**Servomotor for robot and positioner axes**

**Who needs it and why**
- Machine builders bolt this brushless AC servomotor to a gearbox in robot cells and workpiece positioners.
- They need one compact unit that drives, holds and reports an axis.

**Performance**
- 16 N m continuous at 2,500 rpm in air of 40 °C, mounted on a metal gearbox; about 4.2 kW.
- 48 N m peak; speeds up to 3,000 rpm.
- With power off, hold at least 18 N m.
- Shaft end takes 800 N across at its middle and 300 N along.

**Fit**
- Flange FF165: spigot 130 j6 x 3.5, four 12 mm holes on a 165 mm circle.
- Plain shaft end 24 k6 x 50, its shoulder in the mounting face, with an M8 centre thread.
- At most 365 mm behind the mounting face.
- At most 80 mm from the shaft axis to the sides and below; 135 mm above it, connections included.
- At most 27 kg.

**Electrical interfaces**
- 400 V class inverter; 24 V DC to release the shaft.
- The controller reads a single-speed resolver at 7 V, 4 kHz, and a PTC temperature input.
- Customer cables enter through M25 x 1.5 and M20 x 1.5 glands.
- The motor's internal connections cannot be plugged into the wrong place.

**Environment and service**
- Welding and grinding dust, splashes: IP65.
- Gearbox oil may reach the mounting face.
- A worn brake can be changed with the motor still on its gearbox.

**Business**
- 3,000 a year.
- Works cost at most 550 euros; tooling must pay for itself at this volume.

The designer's answer:

**What the duty asks**

Continuous power is 16 N m × 262 rad/s = 4.2 kW. Peak torque is three times rated, so magnetism sets the peak and heat sets the continuous rating.

The 800 N side load acts 25 mm ahead of the mounting face. With bearing centres 21 and 279.5 mm behind it, the front bearing carries 800 × 304.5 / 258.5 = 942 N and the rear one 142 N. The front bearing therefore also locates the shaft.

**Four choices that set the layout**

| Question | Chosen | Alternative | Why it loses |
|---|---|---|---|
| Motor type | Permanent-magnet synchronous, six poles | Induction motor | A standard one of about 15 N m has a shaft height of 100 mm; the limit is 80 |
| Winding | Nine full-pitch coils in 18 slots | Tooth coils, nine slots | Winding factor 0.866 against 1 asks 15% more current for the same flux and turns; shorter coil ends win back only part of the loss |
| Housing | Extrusion | Casting | 1° of draft over 213 mm adds 3.7 mm to a 3 mm wall |
| Brake | Ahead of the rear bearing | Behind it | The resolver would hang about 75 mm behind the bearing instead of 24.5, and share its room with lining dust |

Milling the housing from solid also loses, on cost: a block of 136 × 136 × 213 mm weighs 10.6 kg, and most of it would become chips.

The lengths add up to 13 mm of flange, 213 of housing, 90 of rear casting and 14 of end cover: 330 mm.

**Torque from a 78 mm bore**

The stack is 150 mm long. Peak shear at the bore is 48 / (2π × 0.039² × 0.15) = 33 kPa, and a third of that at rated torque. The rotor is 76.6 mm over its glass band, which leaves an air gap of 0.7 mm.

I estimate 1.65 N m per ampere warm, hence about 10 A rated and 30 A peak, and 329 V between lines at 3,000 rpm cold. These figures await test.

Thirty magnets sit in five rings, each turned 4° further. Five rings 4° apart divide 20°, one slot pitch, evenly, which cancels most of the cogging. At 3,000 rpm a 28 g magnet pulls outward with 0.028 × 314² × 0.036 = 99 N. The band, 0.3 mm thick, backs up the glue.

The rotor sheets drive the shaft through a key 140 mm long. At peak it bears 48 / 0.02 = 2,400 N on 128 × 3 mm, or 6 MPa.

**Holding a steel stack in hot aluminium**

The stack is blanked to 130.2 ± 0.055 mm and shrunk into a 130 H6 bore. If the frame reaches 115 °C, aluminium outgrows steel by 130 × 11.5e-6 × 95 = 0.14 mm, more than the smallest interference of 0.12 mm. More interference would overload the 3 mm walls: 0.255 mm already means about 135 MPa of mean hoop stress. The thin sides take more; whether they stay below the 170 MPa yield has to be worked out. Retaining compound therefore takes over when hot.

The flange and rear casting centre in the housing on js6 registers in H6 bores, since they carry the bearings and the air gap depends on them.

**Shaft and bearings**

A 6206 in the flange is held by shoulders and two circlips, so it takes axial load both ways. A 6004 floats at the rear, pushed forward by a wave washer of about 130 N. With 430 N axial, the 6206 sees an equivalent load of about 1.3 kN. Its catalogue rating of 19.5 kN gives roughly 20,000 h at 2,500 rpm; grease life when hot has still to be worked out.

At the 24 mm shoulder, peak torque gives 18 MPa of shear and the side load 15 MPa of bending, before notch effects; with a notch factor of 3 they combine to 104 MPa, against a fatigue limit above 250. The steel is 42CrMo4, so that the seal track can be hardened.

**A brake that comes off over the bearing**

Six springs of 140 N press an armature against a disc lined on both faces. Torque is 840 × 2 × 0.35 × 0.0385 = 22.6 N m new. At the worn gap of 0.45 mm the springs give 800 N and 21.6 N m.

The brake's bore is 43 mm and the rear bearing 42, so brake and rear casting slide off together while the bearing stays on the shaft. The disc slides on a splined hub. Three posts, picked in 0.04 mm grades, set the 0.2 mm gap.

**Three terminal blocks, no wrong socket**

Power, brake with thermistors, and resolver have terminal blocks of 7.62, 5.08 and 3.5 mm pitch. The two plugs on the middle block are coded left and right. The incoming earth goes to a screw of its own and passes no plug.

Stator and brake leads rise through a window ahead of the brake's seat; resolver leads have another behind the bearing wall. Loops in the box give the length needed to thread the stator leads before the casting goes on.

**Making 3,000 a year**

| Pieces | Material | Process and what it asks |
|---|---|---|
| Stator housing | 6063-T6 | Extruded; constant section, only bores and ends machined |
| Front flange, rear casting | A356 | Gravity die cast; draft, then turned seats |
| End cover, terminal box | A380 | Die cast; thin walls, a slide for the entries |
| Stator and rotor sheets | M400-50A | Stamped, 600 per motor |
| Slot liners, wedges, phase papers | PET laminate | Die cut, formed hot |
| Shaft | 42CrMo4 | Turned, keyed, hardened at the seal, ground |
| Brake hub | C45 | Turned, hobbed, broached |
| Brake disc | C45 | Laser cut, broached, ground |
| Brake body | S235 | Turned, milled, zinc plated |
| Armature, end plate | S235 | Laser cut, machined, ground |
| Spacers | 11SMnPb30 | Turned in length grades |
| Balance rings | Brass C360 | Turned |
| Resolver clamp; lid | S235; DC01 | Laser cut, zinc plated |
| Brake springs | Spring steel | Coiled |
| Lid and box gaskets | NBR; EPDM foam | Steel-rule die |

Sheets should repay their dies at 900,000 of each kind a year. The brake plates do not need one: laser cutting leaves only the functional faces to machine. Bearings, seals, resolver, magnets, linings, potted coil, terminal blocks and fasteners are bought.

**Building and opening it**

1. Wind and impregnate the stator, then shrink it into the housing.
2. Build the rotor with the flange and both bearings, guide it in and draw up four M8 screws.
3. Build and test the brake in the rear casting. Thread the stator leads, energise the brake, and turn the shaft until the disc finds the hub.
4. Fit the shaft seal and resolver, set the resolver's zero, then close the cover and fit the box.

A brake change starts with power locked off and the arm propped, because without its brake the axis can drop; the prop stays until the new brake has been shown to hold. The flange stays on the gearbox. The end cover and resolver come off, the stator contacts leave their plugs, and the casting slides back.

**Against the brief**

The keyed contacts called for below are still missing from the model that follows; it can't be released without them.

| Target | Verdict |
|---|---|
| 16 N m at 2,500 rpm, 40 °C | To be tested; estimated winding temperature 130 °C |
| 48 N m peak, 3,000 rpm | To be tested; shaft at 104 MPa of 250, key at 6 of about 300 |
| Hold 18 N m | Not shown: 21.6 N m worn, 19.4 with springs 10% weak, both at a friction of 0.35; lining to be tested hot, and changed if below 0.325 |
| 800 N and 300 N on the shaft | Met: 942 N at the front bearing, which takes about 11 kN static; shaft as above |
| FF165, 24 k6 shaft end, M8 | Sizes met: 130 x 3.5, four 12 on 165, 24 x 50, M8; j6 and k6 have yet to enter the model's tolerances |
| 365 mm behind the face | Met: 330 mm |
| 80 mm sides and below; 135 above | Met: 72.5 and 119 mm, over the lid screws |
| 27 kg | Met: 24 kg |
| Supplies, resolver, PTC input | Matched: 329 V at 3,000 rpm, 24 V coil, 7 V 4 kHz, PTC beads; brake release to be tested |
| M25 and M20 entries | Met: both tapped at 1.5 mm pitch |
| No wrong plugging | Met for the plugs, by pitch and coding; missed for single contacts, which are put back by wire colour after a brake change. Swapped phases can make the axis run away, so the contacts must be keyed to enter only their own poles; such plugs will cost more. The plugs can't stay on the leads instead: they are 10 mm high, and the gap between brake and casting is 6. Contact shapes that can't be exchanged and still pass that gap have to be worked out with the plugs' maker |
| IP65, gearbox oil | To be tested; O-rings, gaskets and an FKM lip seal provided |
| Brake change on the gearbox | Not shown until tried: the 43 mm bore clears the 42 mm bearing, but a rotor guide is missing |
| 550 euros, tooling | Not costed; parts and tools must be before release; the extrusion, stamped sheets and laser-cut plates serve it |

These weak spots stay open:
- Without a fan, the frame may reach 115 °C and the rear bearing 120 °C, so the rating leans on heat flow into the gearbox, whose temperature the buyer has yet to state. Metal that hot burns at a touch: the motor therefore carries a hot-surface sign on each side, and its manual must ask for cooling before any work and, where people can reach it in use, for a guard that lets the air through.
- At the worn gap the hot coil pulls an estimated 950 N against springs of up to 880 N. That pull must be measured before release; if it falls short, the coil must be stronger or the wear limit lower. The gap must be checked in service.
- The brake sits beside the winding, where its dust can settle; a wear test must show whether the winding needs a shield.
- With the casting off, only the front bearing supports the rotor, so it needs a guide, still to be designed; afterwards the resolver needs its zero set again.
- The front screw counterbores nick the spigot by about 1 mm, leaving 93% of its rim to centre on; the oil test must cover them.

design.py (build123d, millimetres) builds the pieces and their assembly, and ends with product, the parts list, where each made piece names the folder of its shop programs. Its other words: bodies: what moves as one, the first standing still; joins: how the copies of a body hold; joints: a tree, each at 0 in the pose drawn; after: joints that move first; stops: copies that meet at the end of a range; springs: their two ends; cables: drawn only; order: each copy with the way it comes from, and how far; show: about six seconds of the product at work; stands: false if it is held, hung or bolted down; mounted: what a wall, door or bench holds; in_place: wound, tied or threaded where it sits; yearly: how many are made in a year; spec: the ratings, loads, sizes and flows of such a product; drives: what moves each axis; tolerances: datums, sizes and fits that matter, by piece. Part 1 of 2:

FILE: design.py
"""AC servomotor for a robot axis: 16 N m, six poles, power-off brake, resolver, terminal box.

The shaft runs along x with its free end toward -x; the mounting face is x = 0. A size that ends in _X is a station along it.
Pieces on the axis are built about their own z, which points to the rear, with their y up.
"""
import math

from build123d import *


# Front flange; spigot, bolt circle and holes are IEC 60072 FF165
FLANGE_W = 145
FLANGE_T = 13
FLANGE_CORNER_D = 190
AXIS_Z = FLANGE_W / 2
SPIGOT_D = 130
SPIGOT_H = 3.5
MOUNT_PCD = 165
MOUNT_HOLE_D = 12
DISH_RIM_D = 112
DISH_FLOOR_D = 94
DISH_FLOOR_X = 3
SEAL_BOSS_D = 52
SEAL_BOSS_X = 0.5  # behind the mounting face, clear of a pinion on the shaft's shoulder
FLANGE_WEB_X = 10  # back of the web
FLANGE_HUB_D = 74
FLANGE_HUB_X = 36
RIB_COUNT, RIB_T, RIB_X = 6, 5, 17  # ribs behind the web

# Frame: screws, registers and their seals
TIE_Y, TIE_Z = 61, 37.5
TIE_D, TIE_L, TIE_HOLE_D = 8, 25, 9
TIE_SINK_D, TIE_SINK_DEPTH = 15, 8.5
TIE_TAP_DEPTH = 24
DOWEL_D, DOWEL_L, DOWEL_IN = 5, 12, 7  # dowels clock the flange, rear casting and brake
DOWEL_PLAY = 0.1
FRONT_DOWEL, REAR_DOWEL = (38, -61), (-38, -61)
REGISTER_L, REGISTER_BORE, REGISTER_PLAY = 7, 120, 0.12
SHIELD_PLAY = 0  # flange and rear casting carry the bearings, so their registers are js6 in H6 bores
SEAT_POSITION, BORE_POSITION = 0.02, 0.05  # a bearing seat to its register, and the housing's rear bore to the stator seat
ORING_CORD, ORING_GROOVE_W, ORING_GROOVE_DEPTH = 2, 2.7, 1.6
LEAD_IN = 0.5
CAST_R = 2
CAST_DRAFT = 2

# Stator housing
BODY_W = 136
FLAT_W = 91
NOTCH_R = 12
EDGE_R = 1
HOUSING_L = 213
CASTING_X = FLANGE_T + HOUSING_L
HOUSING_BORE, HOUSING_REAR_BORE = 130, 128
LABEL_X, LABEL_L, LABEL_W, LABEL_T = 118, 22, 35, 0.15
SIGN_R, SIGN_EDGE_R = 29, 3  # hot-surface signs, one on each side: centre to corner, and the corner's rounding

# Rear casting
CASTING_L = 90
COVER_X = CASTING_X + CASTING_L
LUG_T = 9
WAIST_D = 137
ARM_W = 58
KEEL = 2  # the lower arm stands proud of the housing
FLUTE_Y, FLUTE_R = 53.5, 8
BODY_DRAFT = 0.6
WALL_X, WALL_T = 273, 9  # wall that carries brake and rear bearing
PILOT_L = 5
COVER_BORE = 114
BOSS_D = 70  # resolver boss
SHOULDER_BORE, SHOULDER_T = 35, 3
POWER_WINDOW = (241, 0, 20, 24)  # x, y, length, width; close behind the register, so that no lead reaches the brake's pilot
SIGNAL_WINDOW = (292, 21, 18, 16)
WINDOW_R, WINDOW_FLOOR = 5.5, 46

# End cover
COVER_T = 7
CROWN_D, CROWN_H, CROWN_WALL = 116, 7, 3
COVER_SPIGOT_L, COVER_SPIGOT_BORE = 6, 106
COVER_SCREW_D, COVER_SCREW_L, COVER_HOLE_D, COVER_TAP_DEPTH = 3, 14, 3.4, 9
COVER_SCREWS = [(i * y, j * z) for y, z in ((63, 23.5), (40.5, 63)) for i in (-1, 1) for j in (-1, 1)]
JACKS = [(j * 30, j * 61) for j in (-1, 1)]  # threads in which two of its screws push the cover off its O-ring

# Terminal box, built upright from the centre of the lid's outline on its underside
BOX_X = 268
LID_L, LID_W, LID_T, LID_R = 112, 106, 3, 5
LID_SCREWS = [(i * (LID_L / 2 - LID_R), j * (LID_W / 2 - LID_R)) for i in (-1, 1) for j in (-1, 1)]
LID_SCREW_D, LID_SCREW_L, LID_HOLE_D = 5, 10, 5.5
BOX_L, BOX_W, BOX_H, BOX_R = 106, 90, 41.4, 6
BOX_MID = (BOX_L - LID_L) / 2  # the front wall is flush with the lid
RIM_T, EAR_T = 3.6, 7.5
BOX_DRAFT, ROOM_DRAFT = 1, 1.6
ROOM_L, ROOM_W, ROOM_R, ROOM_MID, FLOOR_T = 98, 83, 5, -2, 4.5
GASKET_T, GASKET_SEAT = 2, 1.6
GASKET_W, GASKET_PLAY = 3.4, 0.3
FOAM_T, FOAM_LIP = 2.5, 1.5  # the box gasket; its lips keep the leads off the edges of the windows
TAB_W, TAB_PITCH = 9, 40
BOX_Z = AXIS_Z + BODY_W / 2 + GASKET_SEAT
ENTRY_Z, ENTRY_PITCH = 22, 1.5  # the entries are tapped for EN 62444 glands, which need no lock nuts
POWER_ENTRY = (-18, 25, 30, 27)  # y, thread, head of its blanking plug, square of its pilot holes
SIGNAL_ENTRY = (22, 20, 25, 20.6)
ENTRY_PAD = [(-36.5, 3), (2, 3), (2, 6.5), (37.5, 6.5), (37.5, 40), (-36.5, 40)]  # y, z
PAD_FACE = -LID_L / 2 - 1
PILOT_HOLE_D, PILOT_HOLE_DEPTH = 2.5, 4  # for a square-flanged socket in place of a gland
BLANK_HEAD_T = 1.5
BLANK_THREAD_L, BLANK_SOCKET_DEPTH = 6.5, 5  # a blank is turned with a hex key from inside the box
FOOT_D, FLOOR_SCREW_L = 9, 16  # feet limit the gasket's squeeze
FLOOR_SCREWS = [(x, j * 33) for x in (-35, 40) for j in (-1, 1)]
FLOOR_TAP_DEPTH = 11.5
EARTH_AT, EARTH_BOSS_D, EARTH_BOSS_H = (-15, -24), 9, 3  # earthing terminal, right behind the power entry
EARTH_SCREW_D, EARTH_SCREW_L, EARTH_WASHER_T = 4, 8, 0.5

# Terminal blocks and plugs: one block for each voltage, each behind the entry of its cable
BLOCK_DEPTH, BLOCK_H, BLOCK_END, BLOCK_FOOT, BLOCK_FOOT_T, POLE_H = 14, 19, 1, 8, 3.5, 12
BLOCK_SCREW_D, BLOCK_SCREW_L = 3, 8
PLUG_NOSE, PLUG_BODY, PLUG_H, PLUG_BARB = 7, 8, 10, 0.4
CODE_W, CODE_H, CODE_SHIFT = 0.8, 1.2, 0.6  # a coding rib on each nose; the lists give its place, pole by pole
POWER_CODE, POWER_PITCH, POWER_BLOCK_AT = [0] * 3, 7.62, (8, -26)  # U V W
BRAKE_CODE, THERMISTOR_CODE = [-CODE_SHIFT] * 2, [CODE_SHIFT] * 2
BRAKE_PITCH, BRAKE_BLOCK_AT = 5.08, (8, -1)  # brake + -, thermistor 1 2
SIGNAL_CODE, SIGNAL_PITCH, SIGNAL_BLOCK_AT = [0] * 7, 3.5, (-3, 25)  # R1 R2, S1 S3, S2 S4, shields
POWER_BLOCK = (POWER_CODE, POWER_PITCH, POWER_BLOCK_AT)
BRAKE_BLOCK = (BRAKE_CODE + THERMISTOR_CODE, BRAKE_PITCH, BRAKE_BLOCK_AT)
SIGNAL_BLOCK = (SIGNAL_CODE, SIGNAL_PITCH, SIGNAL_BLOCK_AT)
POLE_Z = BOX_Z + FLOOR_T + POLE_H
VARISTOR_D, VARISTOR_T, VARISTOR_LEG_D = 10, 4, 0.8

# Stator
STACK_X, SHEET_T, SHEETS = 44, 0.5, 300
STACK_L = SHEETS * SHEET_T
STATOR_D, STATOR_BORE = HOUSING_BORE + 0.2, 78  # a shrink fit, with retaining compound so that it still holds when the housing is hot
STATOR_BAND = 0.055  # each way, on the rim as blanked
SLOTS, TOOTH_W = 18, 7.2
SLOT_MOUTH, SLOT_TOP_R, SLOT_BOTTOM_R = 2.8, 40.5, 55.5
SLOT_HALF = math.radians(180 / SLOTS)
SLOT_CENTRE = (SLOT_BOTTOM_R + TOOTH_W / 2) / (1 + math.sin(SLOT_HALF))
SLOT_R = SLOT_BOTTOM_R - SLOT_CENTRE
LINER_T, CUFF = 0.25, 2.5  # the liner runs up under the tooth tips
WEDGE_T, WEDGE_R, WEDGE_LAP = 0.35, 0.5, 2.5  # the wedge is a channel whose legs lap the liner's from inside
COILS, COIL_SPAN, FIRST_COIL = 9, 60, 10
END_RISE, END_H, END_T, END_R, END_OVER = 8, 22, 5.6, 2, 3
END_OUTER_R, END_INNER_R = 56, 46.6
ROOT_T, ROOT_W, ROOT_H = 4, 7.5, 2  # where a coil's side joins its end
PAPER_T, PAPER_PROUD, PAPER_ARC = 0.25, 1.5, 38  # phase paper, wherever the ends of two phases cross
END_X = STACK_X + STACK_L + END_H
THERMISTOR_SIZE, THERMISTOR_ANGLES = (3, 8, 2), (10, -30, -70)

# Rotor
CORE_D, CORE_BORE, PRESS = 68, 40, 0.05
CORE_HOLE_D, CORE_HOLE_PCD = 4, 52
CORE_KEY_W, CORE_KEY_H, CORE_KEY_L, CORE_KEY_IN_SHAFT, CORE_KEY_IN_SHEET, CORE_KEY_PLAY = 12, 8, 140, 5, 3.3, 0.1  # DIN 6885 A
POLES, MAGNET_T, MAGNET_ARC, MAGNET_RINGS, SKEW = 6, 4, 50, 5, 4
MAGNET_PITCH, MAGNET_JOINT = STACK_L / MAGNET_RINGS, 0.2
BAND_T = 0.3
RING_D, RING_T, RING_PRESS = 74, 6, 0.08  # still tight when the brass is hot
SHIM_D, SHIM_PLAY, SHIM_T = 50, 0.1, 1  # the sheets are counted to the stack's length within 0.25, and a DIN 988 shim of 0.5 to 1.5 takes up the rest

# Shaft; its end is IEC 60072 24 k6 x 50, with its shoulder in the mounting face and a DIN 332 M8 centre hole
SHAFT_D, SHAFT_GRIP, SHAFT_OUT = 24, 0.01, 50
END_TAP_D, END_TAP_DEPTH, END_SINK_D = 8, 19, 12
CENTRE_D = 4  # centre hole in the tail
TRACK_D, TRACK_X = 28, 0
SEAL_D, SEAL_W, SEAL_PRESS = 45, 7, 0.25
SEAL_X = SEAL_BOSS_X + LEAD_IN + SEAL_W  # the seal's seat
FRONT_BEARING, FRONT_BEARING_X = (30, 62, 16), 13  # 6206
REAR_BEARING, REAR_BEARING_X = (20, 42, 12), WALL_X + 0.5  # 6004: the whole brake passes over it
BEARING_GRIP, BEARING_PLAY = 0.01, 0.02
COLLAR_D, STOP_D, STOP_L, NECK_D = 37, 46, 4, 32
FRONT_CLIP = (28.6, 1.5, 5, 3.5)  # DIN 471 30: groove, thickness, lug, width
CORE_CLIP = (37.5, 1.75, 6, 4.4)  # DIN 471 40
HUB_CLIP = (23.9, 1.2, 4.4, 3)  # DIN 471 25
BORE_CLIP = (65, 2, 7.3, 5.5)  # DIN 472 62
CLIP_PLAY, BORE_CLIP_PLAY = 0.1, 0.15
WAVES, WAVE_OD, WAVE_ID, WAVE_T, WAVE_H, WAVE_PRESS, WAVE_GAP = 4, 41.9, 35.2, 0.5, 2.2, 0.3, 2  # 3.3 high when free; split, so that it clings in its bore
WAVE_X = REAR_BEARING_X + REAR_BEARING[2]
NUT_THREAD, NUT_PITCH, NUT_D, NUT_COLLAR_D, NUT_H, TAIL_X = 15, 1, 24, 21, 8.5, 325.5  # GUK self-locking nut

# Resolver, size 21
RESOLVER_D, RESOLVER_L, RESOLVER_CAP_D, RESOLVER_CAP = 52.4, 16, 46, 4
RESOLVER_ROTOR_D, RESOLVER_GAP, RESOLVER_BORE = 33.6, 0.3, 17
RESOLVER_X = 296
RESOLVER_KEY_W, RESOLVER_KEY_L, RESOLVER_KEY_IN_SHAFT, RESOLVER_KEY_IN_ROTOR = 5, 16, 3, 2.3  # DIN 6885 A, in line with the core's key
INDEX_W, INDEX_DEPTH, INDEX_PLAY = 4, 2.5, 0.2  # notch in the stator's cap for the clamp's tongue
CLAMP_X = RESOLVER_X + RESOLVER_L
NUT_X = CLAMP_X + RESOLVER_CAP
CLAMP_GAP = 0.5  # the stator stands proud of its boss, so that the clamp bears on it alone
BOSS_X = CLAMP_X - CLAMP_GAP
CLAMP_PCD, CLAMP_BORE, CLAMP_T, CLAMP_OPENING = 61, 47, 3, 36
CLAMP_START, CLAMP_TRIM = 30, 8  # angle of the first screw; degrees each way in which the commutation is set
CLAMP_SCREW_D, CLAMP_SCREW_L, CLAMP_HOLE_D, CLAMP_TAP_DEPTH = 4, 10, 4.5, 9  # tightened to 0.6 N m

# Brake
BRAKE_D, BRAKE_BODY_L, BRAKE_BORE = 108, 32, 43
BRAKE_PCD = 96  # springs, spacers and screws
BRAKE_COIL_ID, BRAKE_COIL_OD, BRAKE_COIL_DEPTH = 65, 85, 25
BRAKE_GAP, SPACER_GRADE = 0.2, 0.04  # the spacers come in grades and are picked for the measured armature and bonded disc; worn at a gap of 0.45
ARMATURE_T, END_PLATE_T, PLATE_BORE = 7.8, 4.8, 54
RECESS_DEPTH = 5  # in the armature, for the hub; the lip behind it covers the whole inner pole
DISC_D, DISC_T, LINING_ID, LINING_T = 86, 2.8, 68, 1.5  # a lining is measured with its adhesive film
BRAKE_BODY_X = WALL_X - BRAKE_BODY_L
ARMATURE_X = BRAKE_BODY_X - BRAKE_GAP - ARMATURE_T
DISC_X = ARMATURE_X - LINING_T - DISC_T
SPACER_X = DISC_X - LINING_T
SPACER_L, SPACER_D, SPACER_BORE, SPACER_PLAY = BRAKE_BODY_X - SPACER_X, 8, 4.3, 0.3
SPACER_START, FIXING_START = 30, 90  # angles of the first spacer and the first fixing screw
PLATE_SCREW_D, PLATE_SCREW_L, PLATE_HOLE_D, PLATE_SINK_D, PLATE_TAP_DEPTH = 4, 25, 4.5, 9, 10
FIXING_D, FIXING_L, FIXING_HOLE_D, FIXING_TAP_DEPTH = 6, 20, 6.6, 13
BRAKE_DOWEL_ANGLE = 270
SPRINGS, SPRING_D, SPRING_WIRE, SPRING_COILS, SPRING_FREE = 6, 8, 1.5, 7, 23.4
POCKET_D, POCKET_DEPTH = 8.5, 18
SPRING_L = POCKET_DEPTH + BRAKE_GAP
LEAD_SLOT_W, LEAD_SLOT_DEPTH = 6, 8  # open to the pole face, so that the coil drops in with its leads on
HUB_X, HUB_L, HUB_BORE, HUB_PLAY = 216, 20, 25, 0.02
SPLINE_MODULE, SPLINE_TEETH, SPLINE_PLAY = 1.5, 32, 0.1
KEY_W, KEY_H, KEY_L, KEY_IN_SHAFT, KEY_IN_HUB = 8, 7, 18, 4, 3.3  # DIN 6885 A

TAP_DRILL = {3: 2.5, 4: 3.3, 5: 4.2, 6: 5, 8: 6.8}
PITCH = {3: 0.5, 4: 0.7, 5: 0.8, 6: 1, 8: 1.25}
CAP_HEAD = {3: (5.5, 2.5), 4: (7, 3), 5: (8.5, 4), 6: (10, 5), 8: (13, 6)}  # ISO 4762: head, key
BELOW = (Align.CENTER, Align.CENTER, Align.MAX)
ABOVE = (Align.CENTER, Align.CENTER, Align.MIN)


def polar(r, angle):
    return r * math.cos(math.radians(angle)), r * math.sin(math.radians(angle))


def circle_of(pcd, count, start=0):
    return [polar(pcd / 2, start + k * 360 / count) for k in range(count)]


def lean(height, degrees):
    return height * math.tan(math.radians(degrees))


TIES = [(i * TIE_Y, j * TIE_Z) for i in (-1, 1) for j in (-1, 1)]
MOUNTS = circle_of(MOUNT_PCD, 4, 45)
SPACERS = circle_of(BRAKE_PCD, 3, SPACER_START)
FIXINGS = circle_of(BRAKE_PCD, 3, FIXING_START)
POCKETS = circle_of(BRAKE_PCD, SPRINGS)
CLAMPS = circle_of(CLAMP_PCD, 3, CLAMP_START)
BRAKE_DOWEL = polar(BRAKE_PCD / 2, BRAKE_DOWEL_ANGLE)
BLOCK_FEET = [(i * (BLOCK_DEPTH + BLOCK_FOOT) / 2, 0) for i in (-1, 1)]
BLOCK_SCREWS = [(x + u, y + v) for x, y in (POWER_BLOCK_AT, BRAKE_BLOCK_AT, SIGNAL_BLOCK_AT) for u, v in BLOCK_FEET]


# ---------------------------------------------------------------- sketches and features that pieces share

def outline(points, plane=Plane.XZ):
    """A closed sketch through (u, v) or (u, v, corner radius); on XZ it is a half section to revolve."""
    with BuildSketch() as sketch:
        with BuildLine():
            Polyline(*[p[:2] for p in points], close=True)
        make_face()
        for u, v, radius in [p for p in points if len(p) == 3]:
            fillet(sketch.vertices().sort_by_distance((u, v, 0))[0], radius)
    return plane * sketch.sketch


def ring(outer, inner, length, edge=0):
    with BuildPart() as part:
        with BuildSketch():
            Circle(outer / 2)
            Circle(inner / 2, mode=Mode.SUBTRACT)
        extrude(amount=length)
        if edge:
            chamfer(part.edges().filter_by(GeomType.CIRCLE), edge)
    return part.part


def drilled(d, depth):
    """A blind hole into -z, with the drill's point."""
    with BuildPart() as hole:
        revolve(outline([(0, 0), (d / 2, 0), (d / 2, -depth), (0, -depth - lean(d / 2, 20))]), Axis.Z)
    return hole.part


def drill_depth(d, tap_depth):
    return tap_depth + 3 * PITCH[d]


def tapped(d, depth):
    """A blind thread into -z, over its tap-drill hole."""
    with BuildPart() as hole:
        add(drilled(TAP_DRILL[d], drill_depth(d, depth)))
        Cylinder(d / 2, depth, align=BELOW)
    return hole.part


def on_face(z, points, up=1):
    """Places for holes in the face at z, which looks along up."""
    return [Location((x, y, z), (0 if up > 0 else 180, 0, 0)) for x, y in points]


def register(d, z, way, length=REGISTER_L, play=REGISTER_PLAY):
    """A spigot's outside from its shoulder at z to its tip, with O-ring groove and lead-in."""
    r, a, b = (d - play) / 2, (length - ORING_GROOVE_W) / 2, (length + ORING_GROOVE_W) / 2
    floor = d / 2 - ORING_GROOVE_DEPTH
    return [(u, z + way * v) for u, v in [(r, 0), (r, a), (floor, a), (floor, b), (r, b), (r, length - LEAD_IN), (r - LEAD_IN, length)]]


def housing_outline(inset=0):
    """The square with hollowed corners."""
    a, b = BODY_W / 2 - inset, FLAT_W / 2 - inset
    corner = [(a, b, EDGE_R), (b, b, NOTCH_R + inset), (b, a, EDGE_R)]
    return [(c * x - s * y, s * x + c * y, r) for c, s in ((1, 0), (0, 1), (-1, 0), (0, -1)) for x, y, r in corner]


def cross_outline(z, inset, top):
    """The rear body's section: four arms, and between them a shoulder and a flute for the frame screw."""
    side, arm, flat, wall, slant = BODY_W / 2 - inset, ARM_W / 2 - inset, FLAT_W / 2 - inset, FLUTE_Y - inset, (WAIST_D / 2 - inset) * math.sqrt(2)
    quarter = lambda end: [(side, arm, 2 * EDGE_R), (wall, arm, FLUTE_R + inset), (wall, slant - wall, FLUTE_R - inset), (flat, slant - flat, FLUTE_R + inset), (flat, end, 2 * EDGE_R)]
    half = [(x, -y, r) for x, y, r in quarter(side + KEEL)[::-1]] + quarter(top)
    return outline(half + [(-x, y, r) for x, y, r in half[::-1]], Plane.XY.offset(z))


def drafted(length, width, radius, z, height, draft, at=(0, 0)):
    """A rounded block that narrows away from z; a negative height hangs below it."""
    with BuildPart() as block:
        for level, less in ((z, 0), (z + height, lean(abs(height), draft))):
            with BuildSketch(Plane.XY.offset(level)):
                with Locations(at):
                    RectangleRounded(length - 2 * less, width - 2 * less, radius - less)
        loft(ruled=True)
    return block.part


# ---------------------------------------------------------------- frame

def flange_bore():
    """From the hub's end to the front: circlip groove, bearing seat, seal seat."""
    r, clip = FRONT_BEARING[1] / 2, FRONT_BEARING_X + FRONT_BEARING[2]
    groove = clip + BORE_CLIP[1] + BORE_CLIP_PLAY
    rear = [(r + LEAD_IN, FLANGE_HUB_X), (r, FLANGE_HUB_X - LEAD_IN), (r, groove), (BORE_CLIP[0] / 2, groove), (BORE_CLIP[0] / 2, clip), (r, clip),
            (r, FRONT_BEARING_X), (r - 4, FRONT_BEARING_X), (r - 4, FRONT_BEARING_X - 3), (SEAL_D / 2 - 2, FRONT_BEARING_X - 3)]
    return rear + [(SEAL_D / 2 - 2, SEAL_X), (SEAL_D / 2, SEAL_X), (SEAL_D / 2, SEAL_BOSS_X + LEAD_IN), (SEAL_D / 2 + LEAD_IN, SEAL_BOSS_X)]


FLANGE_FRONT = [(SEAL_BOSS_D / 2, SEAL_BOSS_X), (SEAL_BOSS_D / 2 + 1, DISH_FLOOR_X, CAST_R), (DISH_FLOOR_D / 2, DISH_FLOOR_X, CAST_R), (DISH_RIM_D / 2, -SPIGOT_H),
                (SPIGOT_D / 2 - LEAD_IN, -SPIGOT_H), (SPIGOT_D / 2, LEAD_IN - SPIGOT_H), (SPIGOT_D / 2, 0)]
FLANGE_RING_X = FLANGE_T + REGISTER_L
FLANGE_HOLLOW = [(REGISTER_BORE / 2, FLANGE_RING_X), (REGISTER_BORE / 2 - lean(FLANGE_RING_X - FLANGE_WEB_X, CAST_DRAFT), FLANGE_WEB_X, CAST_R),
                 (FLANGE_HUB_D / 2 + lean(FLANGE_HUB_X - FLANGE_WEB_X, CAST_DRAFT), FLANGE_WEB_X, CAST_R), (FLANGE_HUB_D / 2, FLANGE_HUB_X)]


def flange_plate(front, back):
    """The square plate as cast, widest at its back."""
    with BuildPart() as plate:
        for z in (front, back):
            less = lean(FLANGE_T - z, BOX_DRAFT)
            with BuildSketch(Plane.XY.offset(z)) as square:
                Rectangle(FLANGE_W - 2 * less, FLANGE_W - 2 * less)
                Circle(FLANGE_CORNER_D / 2 - less, mode=Mode.INTERSECT)
                fillet(square.vertices(), 2 * CAST_R)
        loft(ruled=True)
    return plate.part


def flange_ribs():
    with BuildPart() as rib:
        root = RIB_T / 2 + lean(RIB_X - FLANGE_WEB_X, 2 * CAST_DRAFT)
        side = [(root + 2 * CAST_R, FLANGE_WEB_X - 0.5), (root, FLANGE_WEB_X + 0.3, CAST_R), (RIB_T / 2, RIB_X, 1)]
        section = side + [(-u, *rest) for u, *rest in side[::-1]]
        extrude(outline(section, Plane.YZ.offset(FLANGE_HUB_D / 2 - 1)), (REGISTER_BORE - FLANGE_HUB_D) / 2 + 2, dir=(1, 0, 0))
    return [rib.part.rotate(Axis.Z, k * 360 / RIB_COUNT) for k in range(RIB_COUNT)]


def make_front_flange():
    with BuildPart() as flange:
        add(flange_plate(0, FLANGE_T))
        Cylinder(REGISTER_BORE / 2 + 1, FLANGE_T, align=ABOVE, mode=Mode.SUBTRACT)
        revolve(outline(flange_bore() + FLANGE_FRONT + register(HOUSING_BORE, FLANGE_T, 1, play=SHIELD_PLAY) + FLANGE_HOLLOW), Axis.Z)
        add(flange_ribs())
        with Locations(*on_face(FLANGE_T, MOUNTS)):
            Cylinder(MOUNT_HOLE_D / 2, FLANGE_T, align=BELOW, mode=Mode.SUBTRACT)
        with Locations(*on_face(-SPIGOT_H, TIES, -1)):
            CounterBoreHole(TIE_HOLE_D / 2, TIE_SINK_D / 2, SPIGOT_H + TIE_SINK_DEPTH)
        with Locations(*on_face(FLANGE_T, [FRONT_DOWEL])):
            add(drilled(DOWEL_D + DOWEL_PLAY, DOWEL_IN), mode=Mode.SUBTRACT)
    return flange.part


HOUSING_STEP = STACK_X + STACK_L - FLANGE_T  # the stack stops on this shoulder
HOUSING_INSIDE = [(HOUSING_BORE / 2 + LEAD_IN, 0), (HOUSING_BORE / 2, 2 * LEAD_IN), (HOUSING_BORE / 2, HOUSING_STEP), (HOUSING_REAR_BORE / 2, HOUSING_STEP),
                  (HOUSING_REAR_BORE / 2, HOUSING_L - 2 * LEAD_IN), (HOUSING_REAR_BORE / 2 + LEAD_IN, HOUSING_L)]


def make_stator_housing():
    with BuildPart() as housing:
        extrude(outline(housing_outline(), Plane.XY), HOUSING_L, dir=(0, 0, 1))
        revolve(outline([(0, 0), *HOUSING_INSIDE, (0, HOUSING_L)]), Axis.Z, mode=Mode.SUBTRACT)
        with Locations(*on_face(0, TIES, -1), *on_face(HOUSING_L, TIES)):
            add(tapped(TIE_D, TIE_TAP_DEPTH), mode=Mode.SUBTRACT)
        with Locations(*on_face(0, [FRONT_DOWEL], -1), *on_face(HOUSING_L, [REAR_DOWEL])):
            add(drilled(DOWEL_D, DOWEL_IN + 1), mode=Mode.SUBTRACT)
    return housing.part


# Stations in the rear casting, from its joint face
WALL_Z = WALL_X - CASTING_X
BOSS_Z = BOSS_X - CASTING_X
RESOLVER_Z = RESOLVER_X - CASTING_X
WAVE_SEAT_Z = WAVE_X + WAVE_H - CASTING_X
CASTING_BRAKE_ROOM = [(REGISTER_BORE / 2, -REGISTER_L), (REGISTER_BORE / 2 - lean(WALL_Z - PILOT_L + REGISTER_L, ROOM_DRAFT), WALL_Z - PILOT_L, CAST_R)]
CASTING_FRONT_BORES = [(BRAKE_D / 2 + LEAD_IN, WALL_Z - PILOT_L), (BRAKE_D / 2, WALL_Z - PILOT_L + LEAD_IN), (BRAKE_D / 2, WALL_Z),
                       (REAR_BEARING[1] / 2 + LEAD_IN, WALL_Z), ((REAR_BEARING[1] + BEARING_PLAY) / 2, WALL_Z + LEAD_IN),
                       ((REAR_BEARING[1] + BEARING_PLAY) / 2, WAVE_SEAT_Z), (SHOULDER_BORE / 2, WAVE_SEAT_Z)]
CASTING_REAR_BORES = [(SHOULDER_BORE / 2, WAVE_SEAT_Z + SHOULDER_T), (RESOLVER_CAP_D / 2 + 1, WAVE_SEAT_Z + SHOULDER_T), (RESOLVER_CAP_D / 2 + 1, RESOLVER_Z),
                      (RESOLVER_D / 2 + BEARING_PLAY, RESOLVER_Z), (RESOLVER_D / 2 + BEARING_PLAY, BOSS_Z - LEAD_IN), (RESOLVER_D / 2 + LEAD_IN, BOSS_Z)]
COVER_SEAT_Z = CASTING_L - COVER_SPIGOT_L - 1
CASTING_SENSOR_ROOM = [(BOSS_D / 2, BOSS_Z), (BOSS_D / 2 + lean(BOSS_Z - WALL_Z - WALL_T, CAST_DRAFT), WALL_Z + WALL_T, 2 * CAST_R),
                       (COVER_BORE / 2 - 2, WALL_Z + WALL_T, 1.5), (COVER_BORE / 2 - 1, COVER_SEAT_Z)]
CASTING_COVER_SEAT = [(COVER_BORE / 2, COVER_SEAT_Z), (COVER_BORE / 2, CASTING_L - 2 * LEAD_IN), (COVER_BORE / 2 + LEAD_IN, CASTING_L)]


def casting_body(front, rear):
    """Front plate and drafted body as cast, with stock on the box pad."""
    inset = lambda z: lean(z, BODY_DRAFT)
    with BuildPart() as body:
        loft([outline(housing_outline(inset(z)), Plane.XY.offset(z)) for z in (front, LUG_T)], ruled=True)
        loft([cross_outline(z, inset(z), BODY_W / 2 + 3 - inset(z)) for z in (front, rear)], ruled=True)
    return body.part


def on_pad(x, y):
    """A place on the box pad, in the rear casting."""
    return Location((y, BODY_W / 2, x - CASTING_X), (-90, 0, 0))


def make_rear_casting():
    with BuildPart() as casting:
        add(casting_body(0, CASTING_L))
        split(bisect_by=Plane.XZ.offset(-BODY_W / 2), keep=Keep.TOP)  # the box pad is milled flat
        revolve(outline([(0, 0), *register(HOUSING_REAR_BORE, 0, -1, play=SHIELD_PLAY), (0, -REGISTER_L)]), Axis.Z)
        inside = CASTING_BRAKE_ROOM + CASTING_FRONT_BORES + CASTING_REAR_BORES + CASTING_SENSOR_ROOM + CASTING_COVER_SEAT
        revolve(outline([(0, -REGISTER_L), *inside, (0, CASTING_L)]), Axis.Z, mode=Mode.SUBTRACT)
        with Locations(*on_face(LUG_T, TIES)):
            Cylinder(TIE_HOLE_D / 2, LUG_T, align=BELOW, mode=Mode.SUBTRACT)
        with Locations(*on_face(WALL_Z + WALL_T, FIXINGS)):
            Cylinder(FIXING_HOLE_D / 2, WALL_T, align=BELOW, mode=Mode.SUBTRACT)
        with Locations(*on_face(0, [REAR_DOWEL], -1), *on_face(WALL_Z, [BRAKE_DOWEL], -1)):
            add(drilled(DOWEL_D + DOWEL_PLAY, DOWEL_IN - 1), mode=Mode.SUBTRACT)
        with Locations(*on_face(CASTING_L, COVER_SCREWS)):
            add(tapped(COVER_SCREW_D, COVER_TAP_DEPTH), mode=Mode.SUBTRACT)
        with Locations(*on_face(BOSS_Z, CLAMPS)):
            add(tapped(CLAMP_SCREW_D, CLAMP_TAP_DEPTH), mode=Mode.SUBTRACT)
        with Locations(*[on_pad(BOX_X + x, y) for x, y in FLOOR_SCREWS]):
            add(tapped(LID_SCREW_D, FLOOR_TAP_DEPTH), mode=Mode.SUBTRACT)
        for x, y, length, width in (POWER_WINDOW, SIGNAL_WINDOW):
            with BuildSketch(Plane(on_pad(x, y))):
                RectangleRounded(width, length, WINDOW_R)
            extrude(amount=WINDOW_FLOOR - BODY_W / 2, mode=Mode.SUBTRACT)
    return casting.part


COVER_H = COVER_T + CROWN_H
COVER_ROOM = [(0, -COVER_SPIGOT_L), (COVER_SPIGOT_BORE / 2, -COVER_SPIGOT_L),
              (COVER_SPIGOT_BORE / 2 - lean(COVER_SPIGOT_L + COVER_H - CROWN_WALL, 3), COVER_H - CROWN_WALL, CAST_R), (0, COVER_H - CROWN_WALL)]


def cover_body(front):
    """Plate and crown as cast; the plate goes on from the rear casting's outline."""
    inset = lambda z: lean(CASTING_L, BODY_DRAFT) + lean(z, CAST_DRAFT)
    with BuildPart() as body:
        loft([cross_outline(z, inset(z), BODY_W / 2 - lean(z, CAST_DRAFT)) for z in (front, COVER_T)], ruled=True)
        revolve(outline([(0, COVER_T - 1), (CROWN_D / 2 + 2, COVER_T - 1), (CROWN_D / 2 + 2, COVER_T), (CROWN_D / 2, COVER_T, 1), (CROWN_D / 2 - lean(CROWN_H, CAST_DRAFT), COVER_H, 1), (0, COVER_H)]), Axis.Z)
    return body.part


def make_end_cover():
    with BuildPart() as cover:
        add(cover_body(0))
        revolve(outline([(0, 0), *register(COVER_BORE, 0, -1, COVER_SPIGOT_L), (0, -COVER_SPIGOT_L)]), Axis.Z)
        revolve(outline(COVER_ROOM), Axis.Z, mode=Mode.SUBTRACT)
        with Locations(*COVER_SCREWS):
            Hole(COVER_HOLE_D / 2)
        with Locations(*JACKS):
            Hole(COVER_SCREW_D / 2)
    return cover.part


# ---------------------------------------------------------------- terminal box

BOX_WINDOWS = [(x - BOX_X, y, length, width) for x, y, length, width in (POWER_WINDOW, SIGNAL_WINDOW)]
TABS = [(i * TAB_PITCH / 2, 0) for i in (-1, 1)]
ENTRIES = [(y, thread) for y, thread, head, square in (POWER_ENTRY, SIGNAL_ENTRY)]
PILOT_HOLES = [(y + i * square / 2, ENTRY_Z + j * square / 2) for y, thread, head, square in (POWER_ENTRY, SIGNAL_ENTRY) for i in (-1, 1) for j in (-1, 1)]
ENTRY_L = ROOM_MID - ROOM_L / 2 - PAD_FACE + lean(BOX_H, ROOM_DRAFT)  # through the wall


def on_entry_pad(y, z=ENTRY_Z):
    """A place on the pad of the entries, whose z points out of the box."""
    return Location((PAD_FACE, y, z), (0, -90, 0))


def box_casting():
    """The terminal box before it is drilled."""
    ear = 2 * LID_R + 2
    with BuildPart() as box:
        # rim, left thick at the four ears
        add(drafted(LID_L, LID_W, LID_R, BOX_H, -EAR_T, BOX_DRAFT))
        add(drafted(LID_L - 2 * ear, 2 * LID_W, CAST_R, BOX_H - EAR_T, EAR_T - RIM_T, 2 * CAST_DRAFT), mode=Mode.SUBTRACT)
        add(drafted(LID_L, LID_W - 2 * ear - 2, CAST_R, BOX_H - EAR_T, EAR_T - RIM_T, 2 * CAST_DRAFT, (LID_L / 2, 0)), mode=Mode.SUBTRACT)
        # walls, pad of the entries, feet and room
        add(drafted(BOX_L, BOX_W, BOX_R, BOX_H, -BOX_H, BOX_DRAFT, (BOX_MID, 0)))
        extrude(outline([(*at, 1.5) for at in ENTRY_PAD], Plane.YZ.offset(PAD_FACE)), ENTRY_L / 2, dir=(1, 0, 0))
        with Locations(*FLOOR_SCREWS):
            Cone(FOOT_D / 2 - 0.2, FOOT_D / 2, GASKET_SEAT, align=BELOW)
        room = drafted(ROOM_L, ROOM_W, ROOM_R, BOX_H, FLOOR_T - BOX_H, ROOM_DRAFT, (ROOM_MID, 0))
        add(room.fillet(1.5, room.faces().sort_by(Axis.Z)[0].edges()), mode=Mode.SUBTRACT)
        with Locations((*EARTH_AT, FLOOR_T)):
            Cone(EARTH_BOSS_D / 2 + 0.3, EARTH_BOSS_D / 2, EARTH_BOSS_H, align=ABOVE)
        for x, y, length, width in BOX_WINDOWS:
            add(drafted(length + 1, width + 1, WINDOW_R, FLOOR_T, -FLOOR_T, 3 * CAST_DRAFT, (x, y)), mode=Mode.SUBTRACT)
        # gasket seat, with notches for the gasket's tabs
        seat = GASKET_W + GASKET_PLAY
        add(drafted(ROOM_L + 2 * seat, ROOM_W + 2 * seat, ROOM_R + seat, BOX_H, -GASKET_SEAT, 2 * CAST_DRAFT, (ROOM_MID, 0)), mode=Mode.SUBTRACT)
        for at in TABS:
            add(drafted(TAB_W + 2 * GASKET_PLAY, 2 * LID_W, 1, BOX_H, -GASKET_SEAT, 2 * CAST_DRAFT, at), mode=Mode.SUBTRACT)
    return box.part


def make_terminal_box():
    with BuildPart() as box:
        add(box_casting())
        for points, d in ((LID_SCREWS, LID_SCREW_D), (FLOOR_SCREWS, LID_HOLE_D), (BLOCK_SCREWS, BLOCK_SCREW_D), ([EARTH_AT], EARTH_SCREW_D)):
            with Locations(*points):
                Hole(d / 2)
        for y, thread in ENTRIES:
            with Locations(on_entry_pad(y)):
                Cylinder(thread / 2, ENTRY_L, align=BELOW, mode=Mode.SUBTRACT)
        with Locations(*[on_entry_pad(*at) for at in PILOT_HOLES]):
            add(drilled(PILOT_HOLE_D, PILOT_HOLE_DEPTH), mode=Mode.SUBTRACT)
    return box.part


def make_blanking_plug(entry):
    """z = 0 is the face that seals."""
    y, thread, head, square = entry
    r, key = thread / 2, thread // 2
    with BuildPart() as plug:
        revolve(outline([(0, BLANK_HEAD_T), (head / 2, BLANK_HEAD_T, 0.8), (head / 2, 0), (r, 0), (r, 1 - BLANK_THREAD_L), (r - 1, -BLANK_THREAD_L), (0, -BLANK_THREAD_L)]), Axis.Z)
        with BuildSketch(Plane.XY.offset(-BLANK_THREAD_L)):
            RegularPolygon(key / 2, 6, major_radius=False)
        extrude(amount=BLANK_SOCKET_DEPTH, mode=Mode.SUBTRACT)
    return plug.part


def make_lid():
    with BuildPart() as lid:
        with BuildSketch():
            RectangleRounded(LID_L, LID_W, LID_R)
            with Locations(*LID_SCREWS):
                Circle(LID_HOLE_D / 2, mode=Mode.SUBTRACT)
        extrude(amount=LID_T)
    return lid.part


def make_lid_gasket():
    with BuildPart() as gasket:
        with BuildSketch():
            with Locations(*TABS):
                RectangleRounded(TAB_W, LID_W, 0.5)
            with Locations((ROOM_MID, 0)):
                RectangleRounded(ROOM_L + 2 * GASKET_W, ROOM_W + 2 * GASKET_W, ROOM_R + GASKET_W)
                RectangleRounded(ROOM_L, ROOM_W, ROOM_R, mode=Mode.SUBTRACT)
        extrude(amount=GASKET_T)
    return gasket.part


def make_box_gasket():
    with BuildPart() as gasket:
        with BuildSketch():
            with Locations((BOX_MID - 0.5, 0)):
                RectangleRounded(BOX_L - 3, BOX_W - 1, BOX_R)
            with Locations(*FLOOR_SCREWS):
                Circle(FOOT_D / 2 + GASKET_PLAY, mode=Mode.SUBTRACT)
            for x, y, length, width in BOX_WINDOWS:
                with Locations((x, y)):
                    RectangleRounded(length - 2 * FOAM_LIP, width - 2 * FOAM_LIP, WINDOW_R - FOAM_LIP, mode=Mode.SUBTRACT)
        extrude(amount=FOAM_T)
    return gasket.part


def make_label():
    with BuildPart() as label:
        with BuildSketch():
            RectangleRounded(LABEL_L, LABEL_W, 2)
        extrude(amount=LABEL_T)
    return label.part


def make_hot_sign():
    """A triangle that stands on its base; y is up."""
    with BuildPart() as sign:
        extrude(outline([(*polar(SIGN_R, a), SIGN_EDGE_R) for a in (90, 210, 330)], Plane.XY), LABEL_T, dir=(0, 0, 1))
    return sign.part


def contact_noses(code, pitch):
    """One nose for each pole, along -x: coded by its pitch and the rib above, and latched by a barb below."""
    w, h, cut = pitch / 2 - 0.5, PLUG_H / 2 - 1.5, pitch / 5
    noses = []
    for k, shift in enumerate(code):
        rib = [(shift + CODE_W / 2, h), (shift + CODE_W / 2, h + CODE_H), (shift - CODE_W / 2, h + CODE_H), (shift - CODE_W / 2, h)]
        with BuildPart() as nose:
            extrude(outline([(-w, -h), (w, -h), (w, h - cut), (w - cut, h), *rib, (cut - w, h), (-w, h - cut)], Plane.YZ), PLUG_NOSE, dir=(-1, 0, 0))
            extrude(outline([(1 - PLUG_NOSE, -h), (2.5 - PLUG_NOSE, -h - PLUG_BARB), (3 - PLUG_NOSE, -h)]), w / 2, both=True)
        noses.append(Pos(0, (k - (len(code) - 1) / 2) * pitch, 0) * nose.part)
    return noses


def make_block(code, pitch):
    """Sockets for the motor's plugs at +x, screw clamps for the machine's cable at -x; the end walls stop a plug that is a pole out."""
    width = len(code) * pitch + 2 * BLOCK_END
    with BuildPart() as block:
        Box(BLOCK_DEPTH, width, BLOCK_H, align=ABOVE)
        Box(BLOCK_DEPTH + 2 * BLOCK_FOOT, width, BLOCK_FOOT_T, align=ABOVE)
        with Locations(*BLOCK_FEET):
            Hole(COVER_HOLE_D / 2)
        with Locations((BLOCK_DEPTH / 2, 0, POLE_H)):
            add(contact_noses(code, pitch), mode=Mode.SUBTRACT)
        for mouth, depth in ((Location((-BLOCK_DEPTH / 2, 0, POLE_H), (0, -90, 0)), 5), (Location((-BLOCK_DEPTH / 4, 0, BLOCK_H)), 3)):
            with Locations(mouth), GridLocations(0, pitch, 1, len(code)):
                Cylinder(0.3 * pitch, depth, align=BELOW, mode=Mode.SUBTRACT)
    return block.part


def make_plug(code, pitch, suppressor=False):
    with BuildPart() as plug:
        Box(PLUG_BODY, len(code) * pitch - 0.4, PLUG_H, align=(Align.MIN, Align.CENTER, Align.CENTER))
        chamfer(plug.edges().filter_by(Axis.X), 0.8)
        add(contact_noses(code, pitch))
        if suppressor:
            with Locations((PLUG_BODY / 2, 0, PLUG_H / 2)), GridLocations(0, pitch, 1, len(code)):
                Cylinder(VARISTOR_LEG_D / 2, PLUG_H / 2, align=BELOW, mode=Mode.SUBTRACT)
    return plug.part


def make_varistor():
    with BuildPart() as varistor:
        with BuildSketch(Plane.YZ.shift_origin((0, 0, PLUG_H + VARISTOR_D / 2 - 2))):
            Circle(VARISTOR_D / 2)
        extrude(amount=VARISTOR_T / 2, both=True)
        fillet(varistor.edges().filter_by(GeomType.CIRCLE), 1)
        with GridLocations(0, BRAKE_PITCH, 1, len(BRAKE_CODE)):
            Cylinder(VARISTOR_LEG_D / 2, PLUG_H + VARISTOR_D / 2 - 2, align=ABOVE)
    return varistor.part


LUG_RING_D, LUG_SHEET, LUG_BARREL_D, LUG_NECK, LUG_L = 8.5, 0.8, 4, 7, 12  # M4 crimp ring


def make_earth_lug():
    with BuildPart() as lug:
        with BuildSketch():
            Circle(LUG_RING_D / 2)
            Rectangle(LUG_NECK + 0.6, 0.85 * LUG_BARREL_D, align=(Align.MIN, Align.CENTER))
            Circle(EARTH_SCREW_D / 2 + 0.15, mode=Mode.SUBTRACT)
        extrude(amount=LUG_SHEET)
        with BuildSketch(Plane.YZ.shift_origin((0, 0, LUG_BARREL_D / 2)).offset(LUG_NECK)):
            Circle(LUG_BARREL_D / 2)
            Circle(LUG_BARREL_D / 2 - LUG_SHEET, mode=Mode.SUBTRACT)
        extrude(amount=LUG_L - LUG_NECK)
    return lug.part


# ---------------------------------------------------------------- stator

def slot_side(x, inset=0):
    """Half the width at x of the slot that lies along +x; the teeth have parallel sides."""
    return x * math.tan(SLOT_HALF) - (TOOTH_W / 2 + inset) / math.cos(SLOT_HALF)


def slot_shape(top, inset, z=0):
    touch = SLOT_CENTRE - (SLOT_R - inset) * math.sin(SLOT_HALF)
    with BuildSketch() as slot:
        with BuildLine():
            Polyline((touch, slot_side(touch, inset)), (top, slot_side(top, inset)), (top, -slot_side(top, inset)), (touch, -slot_side(touch, inset)))
            ThreePointArc((touch, -slot_side(touch, inset)), (SLOT_BOTTOM_R - inset, 0), (touch, slot_side(touch, inset)))
        make_face()
    return Plane.XY.offset(z) * slot.sketch


def make_stator_lamination():
    with BuildPart() as sheet:
        with BuildSketch():
            Circle(STATOR_D / 2)
            Circle(STATOR_BORE / 2, mode=Mode.SUBTRACT)
            with PolarLocations(0, SLOTS):
                add(slot_shape(SLOT_TOP_R, 0), mode=Mode.SUBTRACT)
            with PolarLocations(SLOT_TOP_R - 1, SLOTS):
                Rectangle(4, SLOT_MOUTH, mode=Mode.SUBTRACT)
        extrude(amount=SHEET_T)
    return sheet.part


def make_slot_liner():
    with BuildPart() as liner:
        extrude(slot_shape(SLOT_TOP_R, 0), STACK_L + 2 * CUFF, dir=(0, 0, 1))
        extrude(slot_shape(SLOT_TOP_R - 1, LINER_T), STACK_L + 2 * CUFF, dir=(0, 0, 1), mode=Mode.SUBTRACT)
    return liner.part


WEDGE_FLOOR = SLOT_TOP_R + WEDGE_T
WEDGE_END = SLOT_TOP_R + WEDGE_LAP
COPPER_R = WEDGE_END + 0.1  # from here outward the coil fills the liner


def both_sides(half):
    return half + [(x, -y, *radius) for x, y, *radius in half[::-1]]


def make_slot_wedge():
    """Its back lies on the tooth tips and closes the slot's mouth."""
    inset, inner_end = LINER_T + WEDGE_T, WEDGE_END + WEDGE_T * math.sin(SLOT_HALF)
    half = [(SLOT_TOP_R, slot_side(SLOT_TOP_R, LINER_T), WEDGE_R + WEDGE_T), (WEDGE_END, slot_side(WEDGE_END, LINER_T)),
            (inner_end, slot_side(inner_end, inset)), (WEDGE_FLOOR, slot_side(WEDGE_FLOOR, inset), WEDGE_R)]
    with BuildPart() as wedge:
        extrude(outline(both_sides(half), Plane.XY), STACK_L + 2 * CUFF, dir=(0, 0, 1))
    return wedge.part


def end_radius(angle):
    """A coil's end runs inward from its first side to its second, under the next coil's end."""
    return (END_OUTER_R + END_INNER_R) / 2 - (END_OUTER_R - END_INNER_R) * angle / COIL_SPAN


END_ARC = Edge.make_three_point_arc(*[polar(end_radius(a), a) for a in (-COIL_SPAN / 2 - END_OVER, 0, COIL_SPAN / 2 + END_OVER)])


def make_coil():
    """Two sides in slots three teeth apart, and the two ends that join them; z = 0 is the middle of the stack."""
    out, inset = STACK_L / 2 + CUFF + 0.5, LINER_T + WEDGE_T
    in_wedge = outline(both_sides([(WEDGE_FLOOR, slot_side(WEDGE_FLOOR, inset), WEDGE_R), (COPPER_R, slot_side(COPPER_R, inset))]), Plane.XY)
    with BuildPart() as coil:
        for angle in (-COIL_SPAN / 2, COIL_SPAN / 2):
            side = slot_shape(COPPER_R, LINER_T).rotate(Axis.Z, angle)
            extrude(side, out, dir=(0, 0, 1))
            extrude(in_wedge.rotate(Axis.Z, angle), STACK_L / 2 + CUFF, dir=(0, 0, 1))
            with BuildSketch(Plane.XY.offset(STACK_L / 2 + END_RISE - ROOT_H), mode=Mode.PRIVATE) as root:
                with PolarLocations(end_radius(angle), 1, angle):
                    Rectangle(ROOT_T, ROOT_W)
            loft([side.moved(Pos(0, 0, out)), root.sketch], ruled=True)
            extrude(root.sketch, ROOT_H)
        with BuildSketch(Plane.XY.offset(STACK_L / 2 + END_RISE)):
            SlotArc(END_ARC, END_T)
        extrude(amount=END_H - END_RISE)
        fillet(coil.faces().sort_by(Axis.Z)[-1].edges(), END_R)
        mirror(about=Plane.XY)
    return coil.part


PAPER_R = END_ARC.radius + END_T / 2
PAPER_FOOT = END_RISE - ROOT_H
PAPER_H = END_H + PAPER_PROUD - PAPER_FOOT


def make_phase_paper():
    """It lies on the outside of one coil's end, from its middle to past its second side."""
    with BuildPart() as paper:
        revolve(outline([(PAPER_R, 0), (PAPER_R + PAPER_T, 0), (PAPER_R + PAPER_T, PAPER_H), (PAPER_R, PAPER_H)]), Axis.Z, PAPER_ARC)
    return paper.part


def make_thermistor():
    with BuildPart() as bead:
        Box(*THERMISTOR_SIZE, align=ABOVE)
        fillet(bead.edges().filter_by(Axis.Y).group_by(Axis.Z)[-1], 1)
    return bead.part


# ---------------------------------------------------------------- rotor

CORE_SEAT_D = CORE_BORE + PRESS
RING_BORE = CORE_SEAT_D - RING_PRESS
RING_X = STACK_X - RING_T
SHIM_X = RING_X - SHIM_T
CORE_SEAT_X = SHIM_X - 5.5
CORE_KEY_X = STACK_X + STACK_L / 2
STOP_X = STACK_X + STACK_L + RING_T
KEY_X = HUB_X + HUB_L / 2
KEY_FLOOR, CORE_KEY_FLOOR = HUB_BORE / 2 - KEY_IN_SHAFT, CORE_BORE / 2 - CORE_KEY_IN_SHAFT
RESOLVER_KEY_X, RESOLVER_KEY_FLOOR = RESOLVER_X + RESOLVER_L / 2, RESOLVER_BORE / 2 - RESOLVER_KEY_IN_SHAFT
KEYWAYS = [(KEY_X, KEY_FLOOR, KEY_L, KEY_W), (CORE_KEY_X, CORE_KEY_FLOOR, CORE_KEY_L, CORE_KEY_W), (RESOLVER_KEY_X, RESOLVER_KEY_FLOOR, RESOLVER_KEY_L, RESOLVER_KEY_W)]


def step_up(d, x):
    return [(d / 2 - LEAD_IN, x), (d / 2, x + 2 * LEAD_IN)]


def step_down(d, x):
    return [(d / 2, x - LEAD_IN), (d / 2 - LEAD_IN, x)]


def groove(d, floor, start, width):
    return [(d / 2, start), (floor / 2, start), (floor / 2, start + width), (d / 2, start + width)]


END_SEAT_D = SHAFT_D + SHAFT_GRIP
FRONT_SEAT_D, REAR_SEAT_D = FRONT_BEARING[0] + BEARING_GRIP, REAR_BEARING[0] + BEARING_GRIP
FRONT_SEAT_X, COLLAR_X = FRONT_BEARING_X - 4, FRONT_BEARING_X + FRONT_BEARING[2]
HUB_SEAT_D, TAIL_D, TAIL_START = HUB_BORE - HUB_PLAY, RESOLVER_BORE - HUB_PLAY, RESOLVER_X - RESOLVER_CAP
RELIEF_D, RELIEF_L = NUT_THREAD - 1.5 * NUT_PITCH, 2
FRONT_GROOVE = (FRONT_SEAT_D, FRONT_CLIP[0], FRONT_BEARING_X - FRONT_CLIP[1] - CLIP_PLAY, FRONT_CLIP[1] + CLIP_PLAY)
CORE_GROOVE = (CORE_SEAT_D, CORE_CLIP[0], SHIM_X - CORE_CLIP[1] - CLIP_PLAY, CORE_CLIP[1] + CLIP_PLAY)

HUB_GROOVE = (HUB_SEAT_D, HUB_CLIP[0], HUB_X + HUB_L, HUB_CLIP[1] + CLIP_PLAY)


def make_shaft():
    """z = 0 is the mounting face."""
    section = [(0, -SHAFT_OUT), (END_SEAT_D / 2 - 1, -SHAFT_OUT), (END_SEAT_D / 2, 1 - SHAFT_OUT), (END_SEAT_D / 2, TRACK_X),
               *step_up(TRACK_D, TRACK_X), (TRACK_D / 2, FRONT_SEAT_X),
               *step_up(FRONT_SEAT_D, FRONT_SEAT_X), *groove(*FRONT_GROOVE), (FRONT_SEAT_D / 2, COLLAR_X),
               *step_up(COLLAR_D, COLLAR_X), (COLLAR_D / 2, CORE_SEAT_X),
               *step_up(CORE_SEAT_D, CORE_SEAT_X), *groove(*CORE_GROOVE), (CORE_SEAT_D / 2, STOP_X),
               (STOP_D / 2, STOP_X), *step_down(STOP_D, STOP_X + STOP_L), (NECK_D / 2, STOP_X + STOP_L),
               *step_down(NECK_D, HUB_X), (HUB_SEAT_D / 2, HUB_X), *groove(*HUB_GROOVE),
               *step_down(HUB_SEAT_D, REAR_BEARING_X), (REAR_SEAT_D / 2, REAR_BEARING_X),
               *step_down(REAR_SEAT_D, TAIL_START), (TAIL_D / 2, TAIL_START),
               (TAIL_D / 2, NUT_X - RELIEF_L), (RELIEF_D / 2, NUT_X - RELIEF_L), (RELIEF_D / 2, NUT_X), (NUT_THREAD / 2, NUT_X),
               (NUT_THREAD / 2, TAIL_X - 0.8), (NUT_THREAD / 2 - 0.8, TAIL_X), (CENTRE_D / 2, TAIL_X), (0, TAIL_X - lean(CENTRE_D / 2, 60))]
    with BuildPart() as shaft:
        revolve(outline(section), Axis.Z)
        with Locations(*on_face(-SHAFT_OUT, [(0, 0)], -1)):
            add(tapped(END_TAP_D, END_TAP_DEPTH), mode=Mode.SUBTRACT)
            Cone(0, END_SINK_D / 2, lean(END_SINK_D / 2, 60), align=BELOW, mode=Mode.SUBTRACT)
        for x, floor, length, width in KEYWAYS:
            with BuildSketch(Plane.XZ.offset(-floor)):
                with Locations((0, x)):
                    SlotOverall(length, width, rotation=90)
            extrude(amount=-width, mode=Mode.SUBTRACT)
    return shaft.part


def make_rotor_lamination():
    with BuildPart() as sheet:
        with BuildSketch():
            Circle(CORE_D / 2)
            Circle(CORE_BORE / 2, mode=Mode.SUBTRACT)
            Rectangle(CORE_KEY_W + CORE_KEY_PLAY, CORE_BORE / 2 + CORE_KEY_IN_SHEET, align=(Align.CENTER, Align.MIN), mode=Mode.SUBTRACT)
            with PolarLocations(CORE_HOLE_PCD / 2, POLES):
                Circle(CORE_HOLE_D / 2, mode=Mode.SUBTRACT)  # for the stacking pins
        extrude(amount=SHEET_T)
    return sheet.part


def make_magnet():
    with BuildPart() as magnet:
        inner, outer, front, back = CORE_D / 2, CORE_D / 2 + MAGNET_T, MAGNET_JOINT / 2, MAGNET_PITCH - MAGNET_JOINT / 2
        section = [(inner, front), (outer, front), (outer, back), (inner, back)]
        revolve(outline(section, Plane.XZ.rotated((0, 0, -MAGNET_ARC / 2))), Axis.Z, MAGNET_ARC)
    return magnet.part


def make_rotor_band():
    return ring(CORE_D + 2 * (MAGNET_T + BAND_T), CORE_D + 2 * MAGNET_T, STACK_L)


def make_balance_ring():
    return ring(RING_D, RING_BORE, RING_T, LEAD_IN)


def make_core_shim():
    return ring(SHIM_D, CORE_BORE + SHIM_PLAY, SHIM_T)


# ---------------------------------------------------------------- brake

def spline_outline(root, tip, play):
    """Involute teeth of 20 degrees between two radii, each thicker by play at the pitch circle."""
    pitch = SPLINE_MODULE * SPLINE_TEETH / 2
    base = pitch * math.cos(math.radians(20))
    roll = lambda r: math.tan(a := math.acos(base / max(r, base))) - a
    half = lambda r: math.degrees((math.pi * SPLINE_MODULE / 2 + play) / (2 * pitch) + roll(pitch) - roll(r))
    step = 360 / SPLINE_TEETH
    with BuildSketch() as teeth:
        with BuildLine():
            for k in range(SPLINE_TEETH):
                a = k * step
                ThreePointArc(*[polar(r, a - half(r)) for r in (root, pitch, tip)])
                ThreePointArc(*[polar(tip, a + j * half(tip)) for j in (-1, 0, 1)])
                ThreePointArc(*[polar(r, a + half(r)) for r in (tip, pitch, root)])
                ThreePointArc(polar(root, a + half(root)), polar(root, a + step / 2), polar(root, a + step - half(root)))
        make_face()
    return teeth.sketch


HUB_D = SPLINE_MODULE * (SPLINE_TEETH + 2)
HUB_ROOT_D = SPLINE_MODULE * (SPLINE_TEETH - 2.5)
DISC_BORE = SPLINE_MODULE * (SPLINE_TEETH - 2) + 0.5
HUB_EDGE, HUB_LEAD_IN = 1.5, 3.5  # the rear end tapers to below the roots, and leads the disc on
HUB_SECTION = [(HUB_BORE / 2 + LEAD_IN, 0), (HUB_D / 2 - HUB_EDGE, 0), (HUB_D / 2, HUB_EDGE), (HUB_D / 2, HUB_L - HUB_LEAD_IN), (HUB_D / 2 - HUB_LEAD_IN, HUB_L),
               (HUB_BORE / 2 + LEAD_IN, HUB_L), (HUB_BORE / 2, HUB_L - LEAD_IN), (HUB_BORE / 2, LEAD_IN)]


def make_brake_hub():
    with BuildPart() as hub:
        extrude(spline_outline(HUB_ROOT_D / 2, HUB_D / 2 + 0.2, 0), HUB_L, dir=(0, 0, 1))
        revolve(outline(HUB_SECTION), Axis.Z, mode=Mode.INTERSECT)
        Box(HUB_BORE / 2 + KEY_IN_HUB, KEY_W + HUB_PLAY, HUB_L, align=(Align.MIN, Align.CENTER, Align.MIN), mode=Mode.SUBTRACT)
    return hub.part


def make_brake_disc():
    with BuildPart() as disc:
        Cylinder(DISC_D / 2, DISC_T, align=ABOVE)
        extrude(spline_outline(DISC_BORE / 2, HUB_D / 2 + 0.3, SPLINE_PLAY), DISC_T, dir=(0, 0, 1), mode=Mode.SUBTRACT)
    return disc.part


def make_brake_lining():
    return ring(DISC_D, LINING_ID, LINING_T)
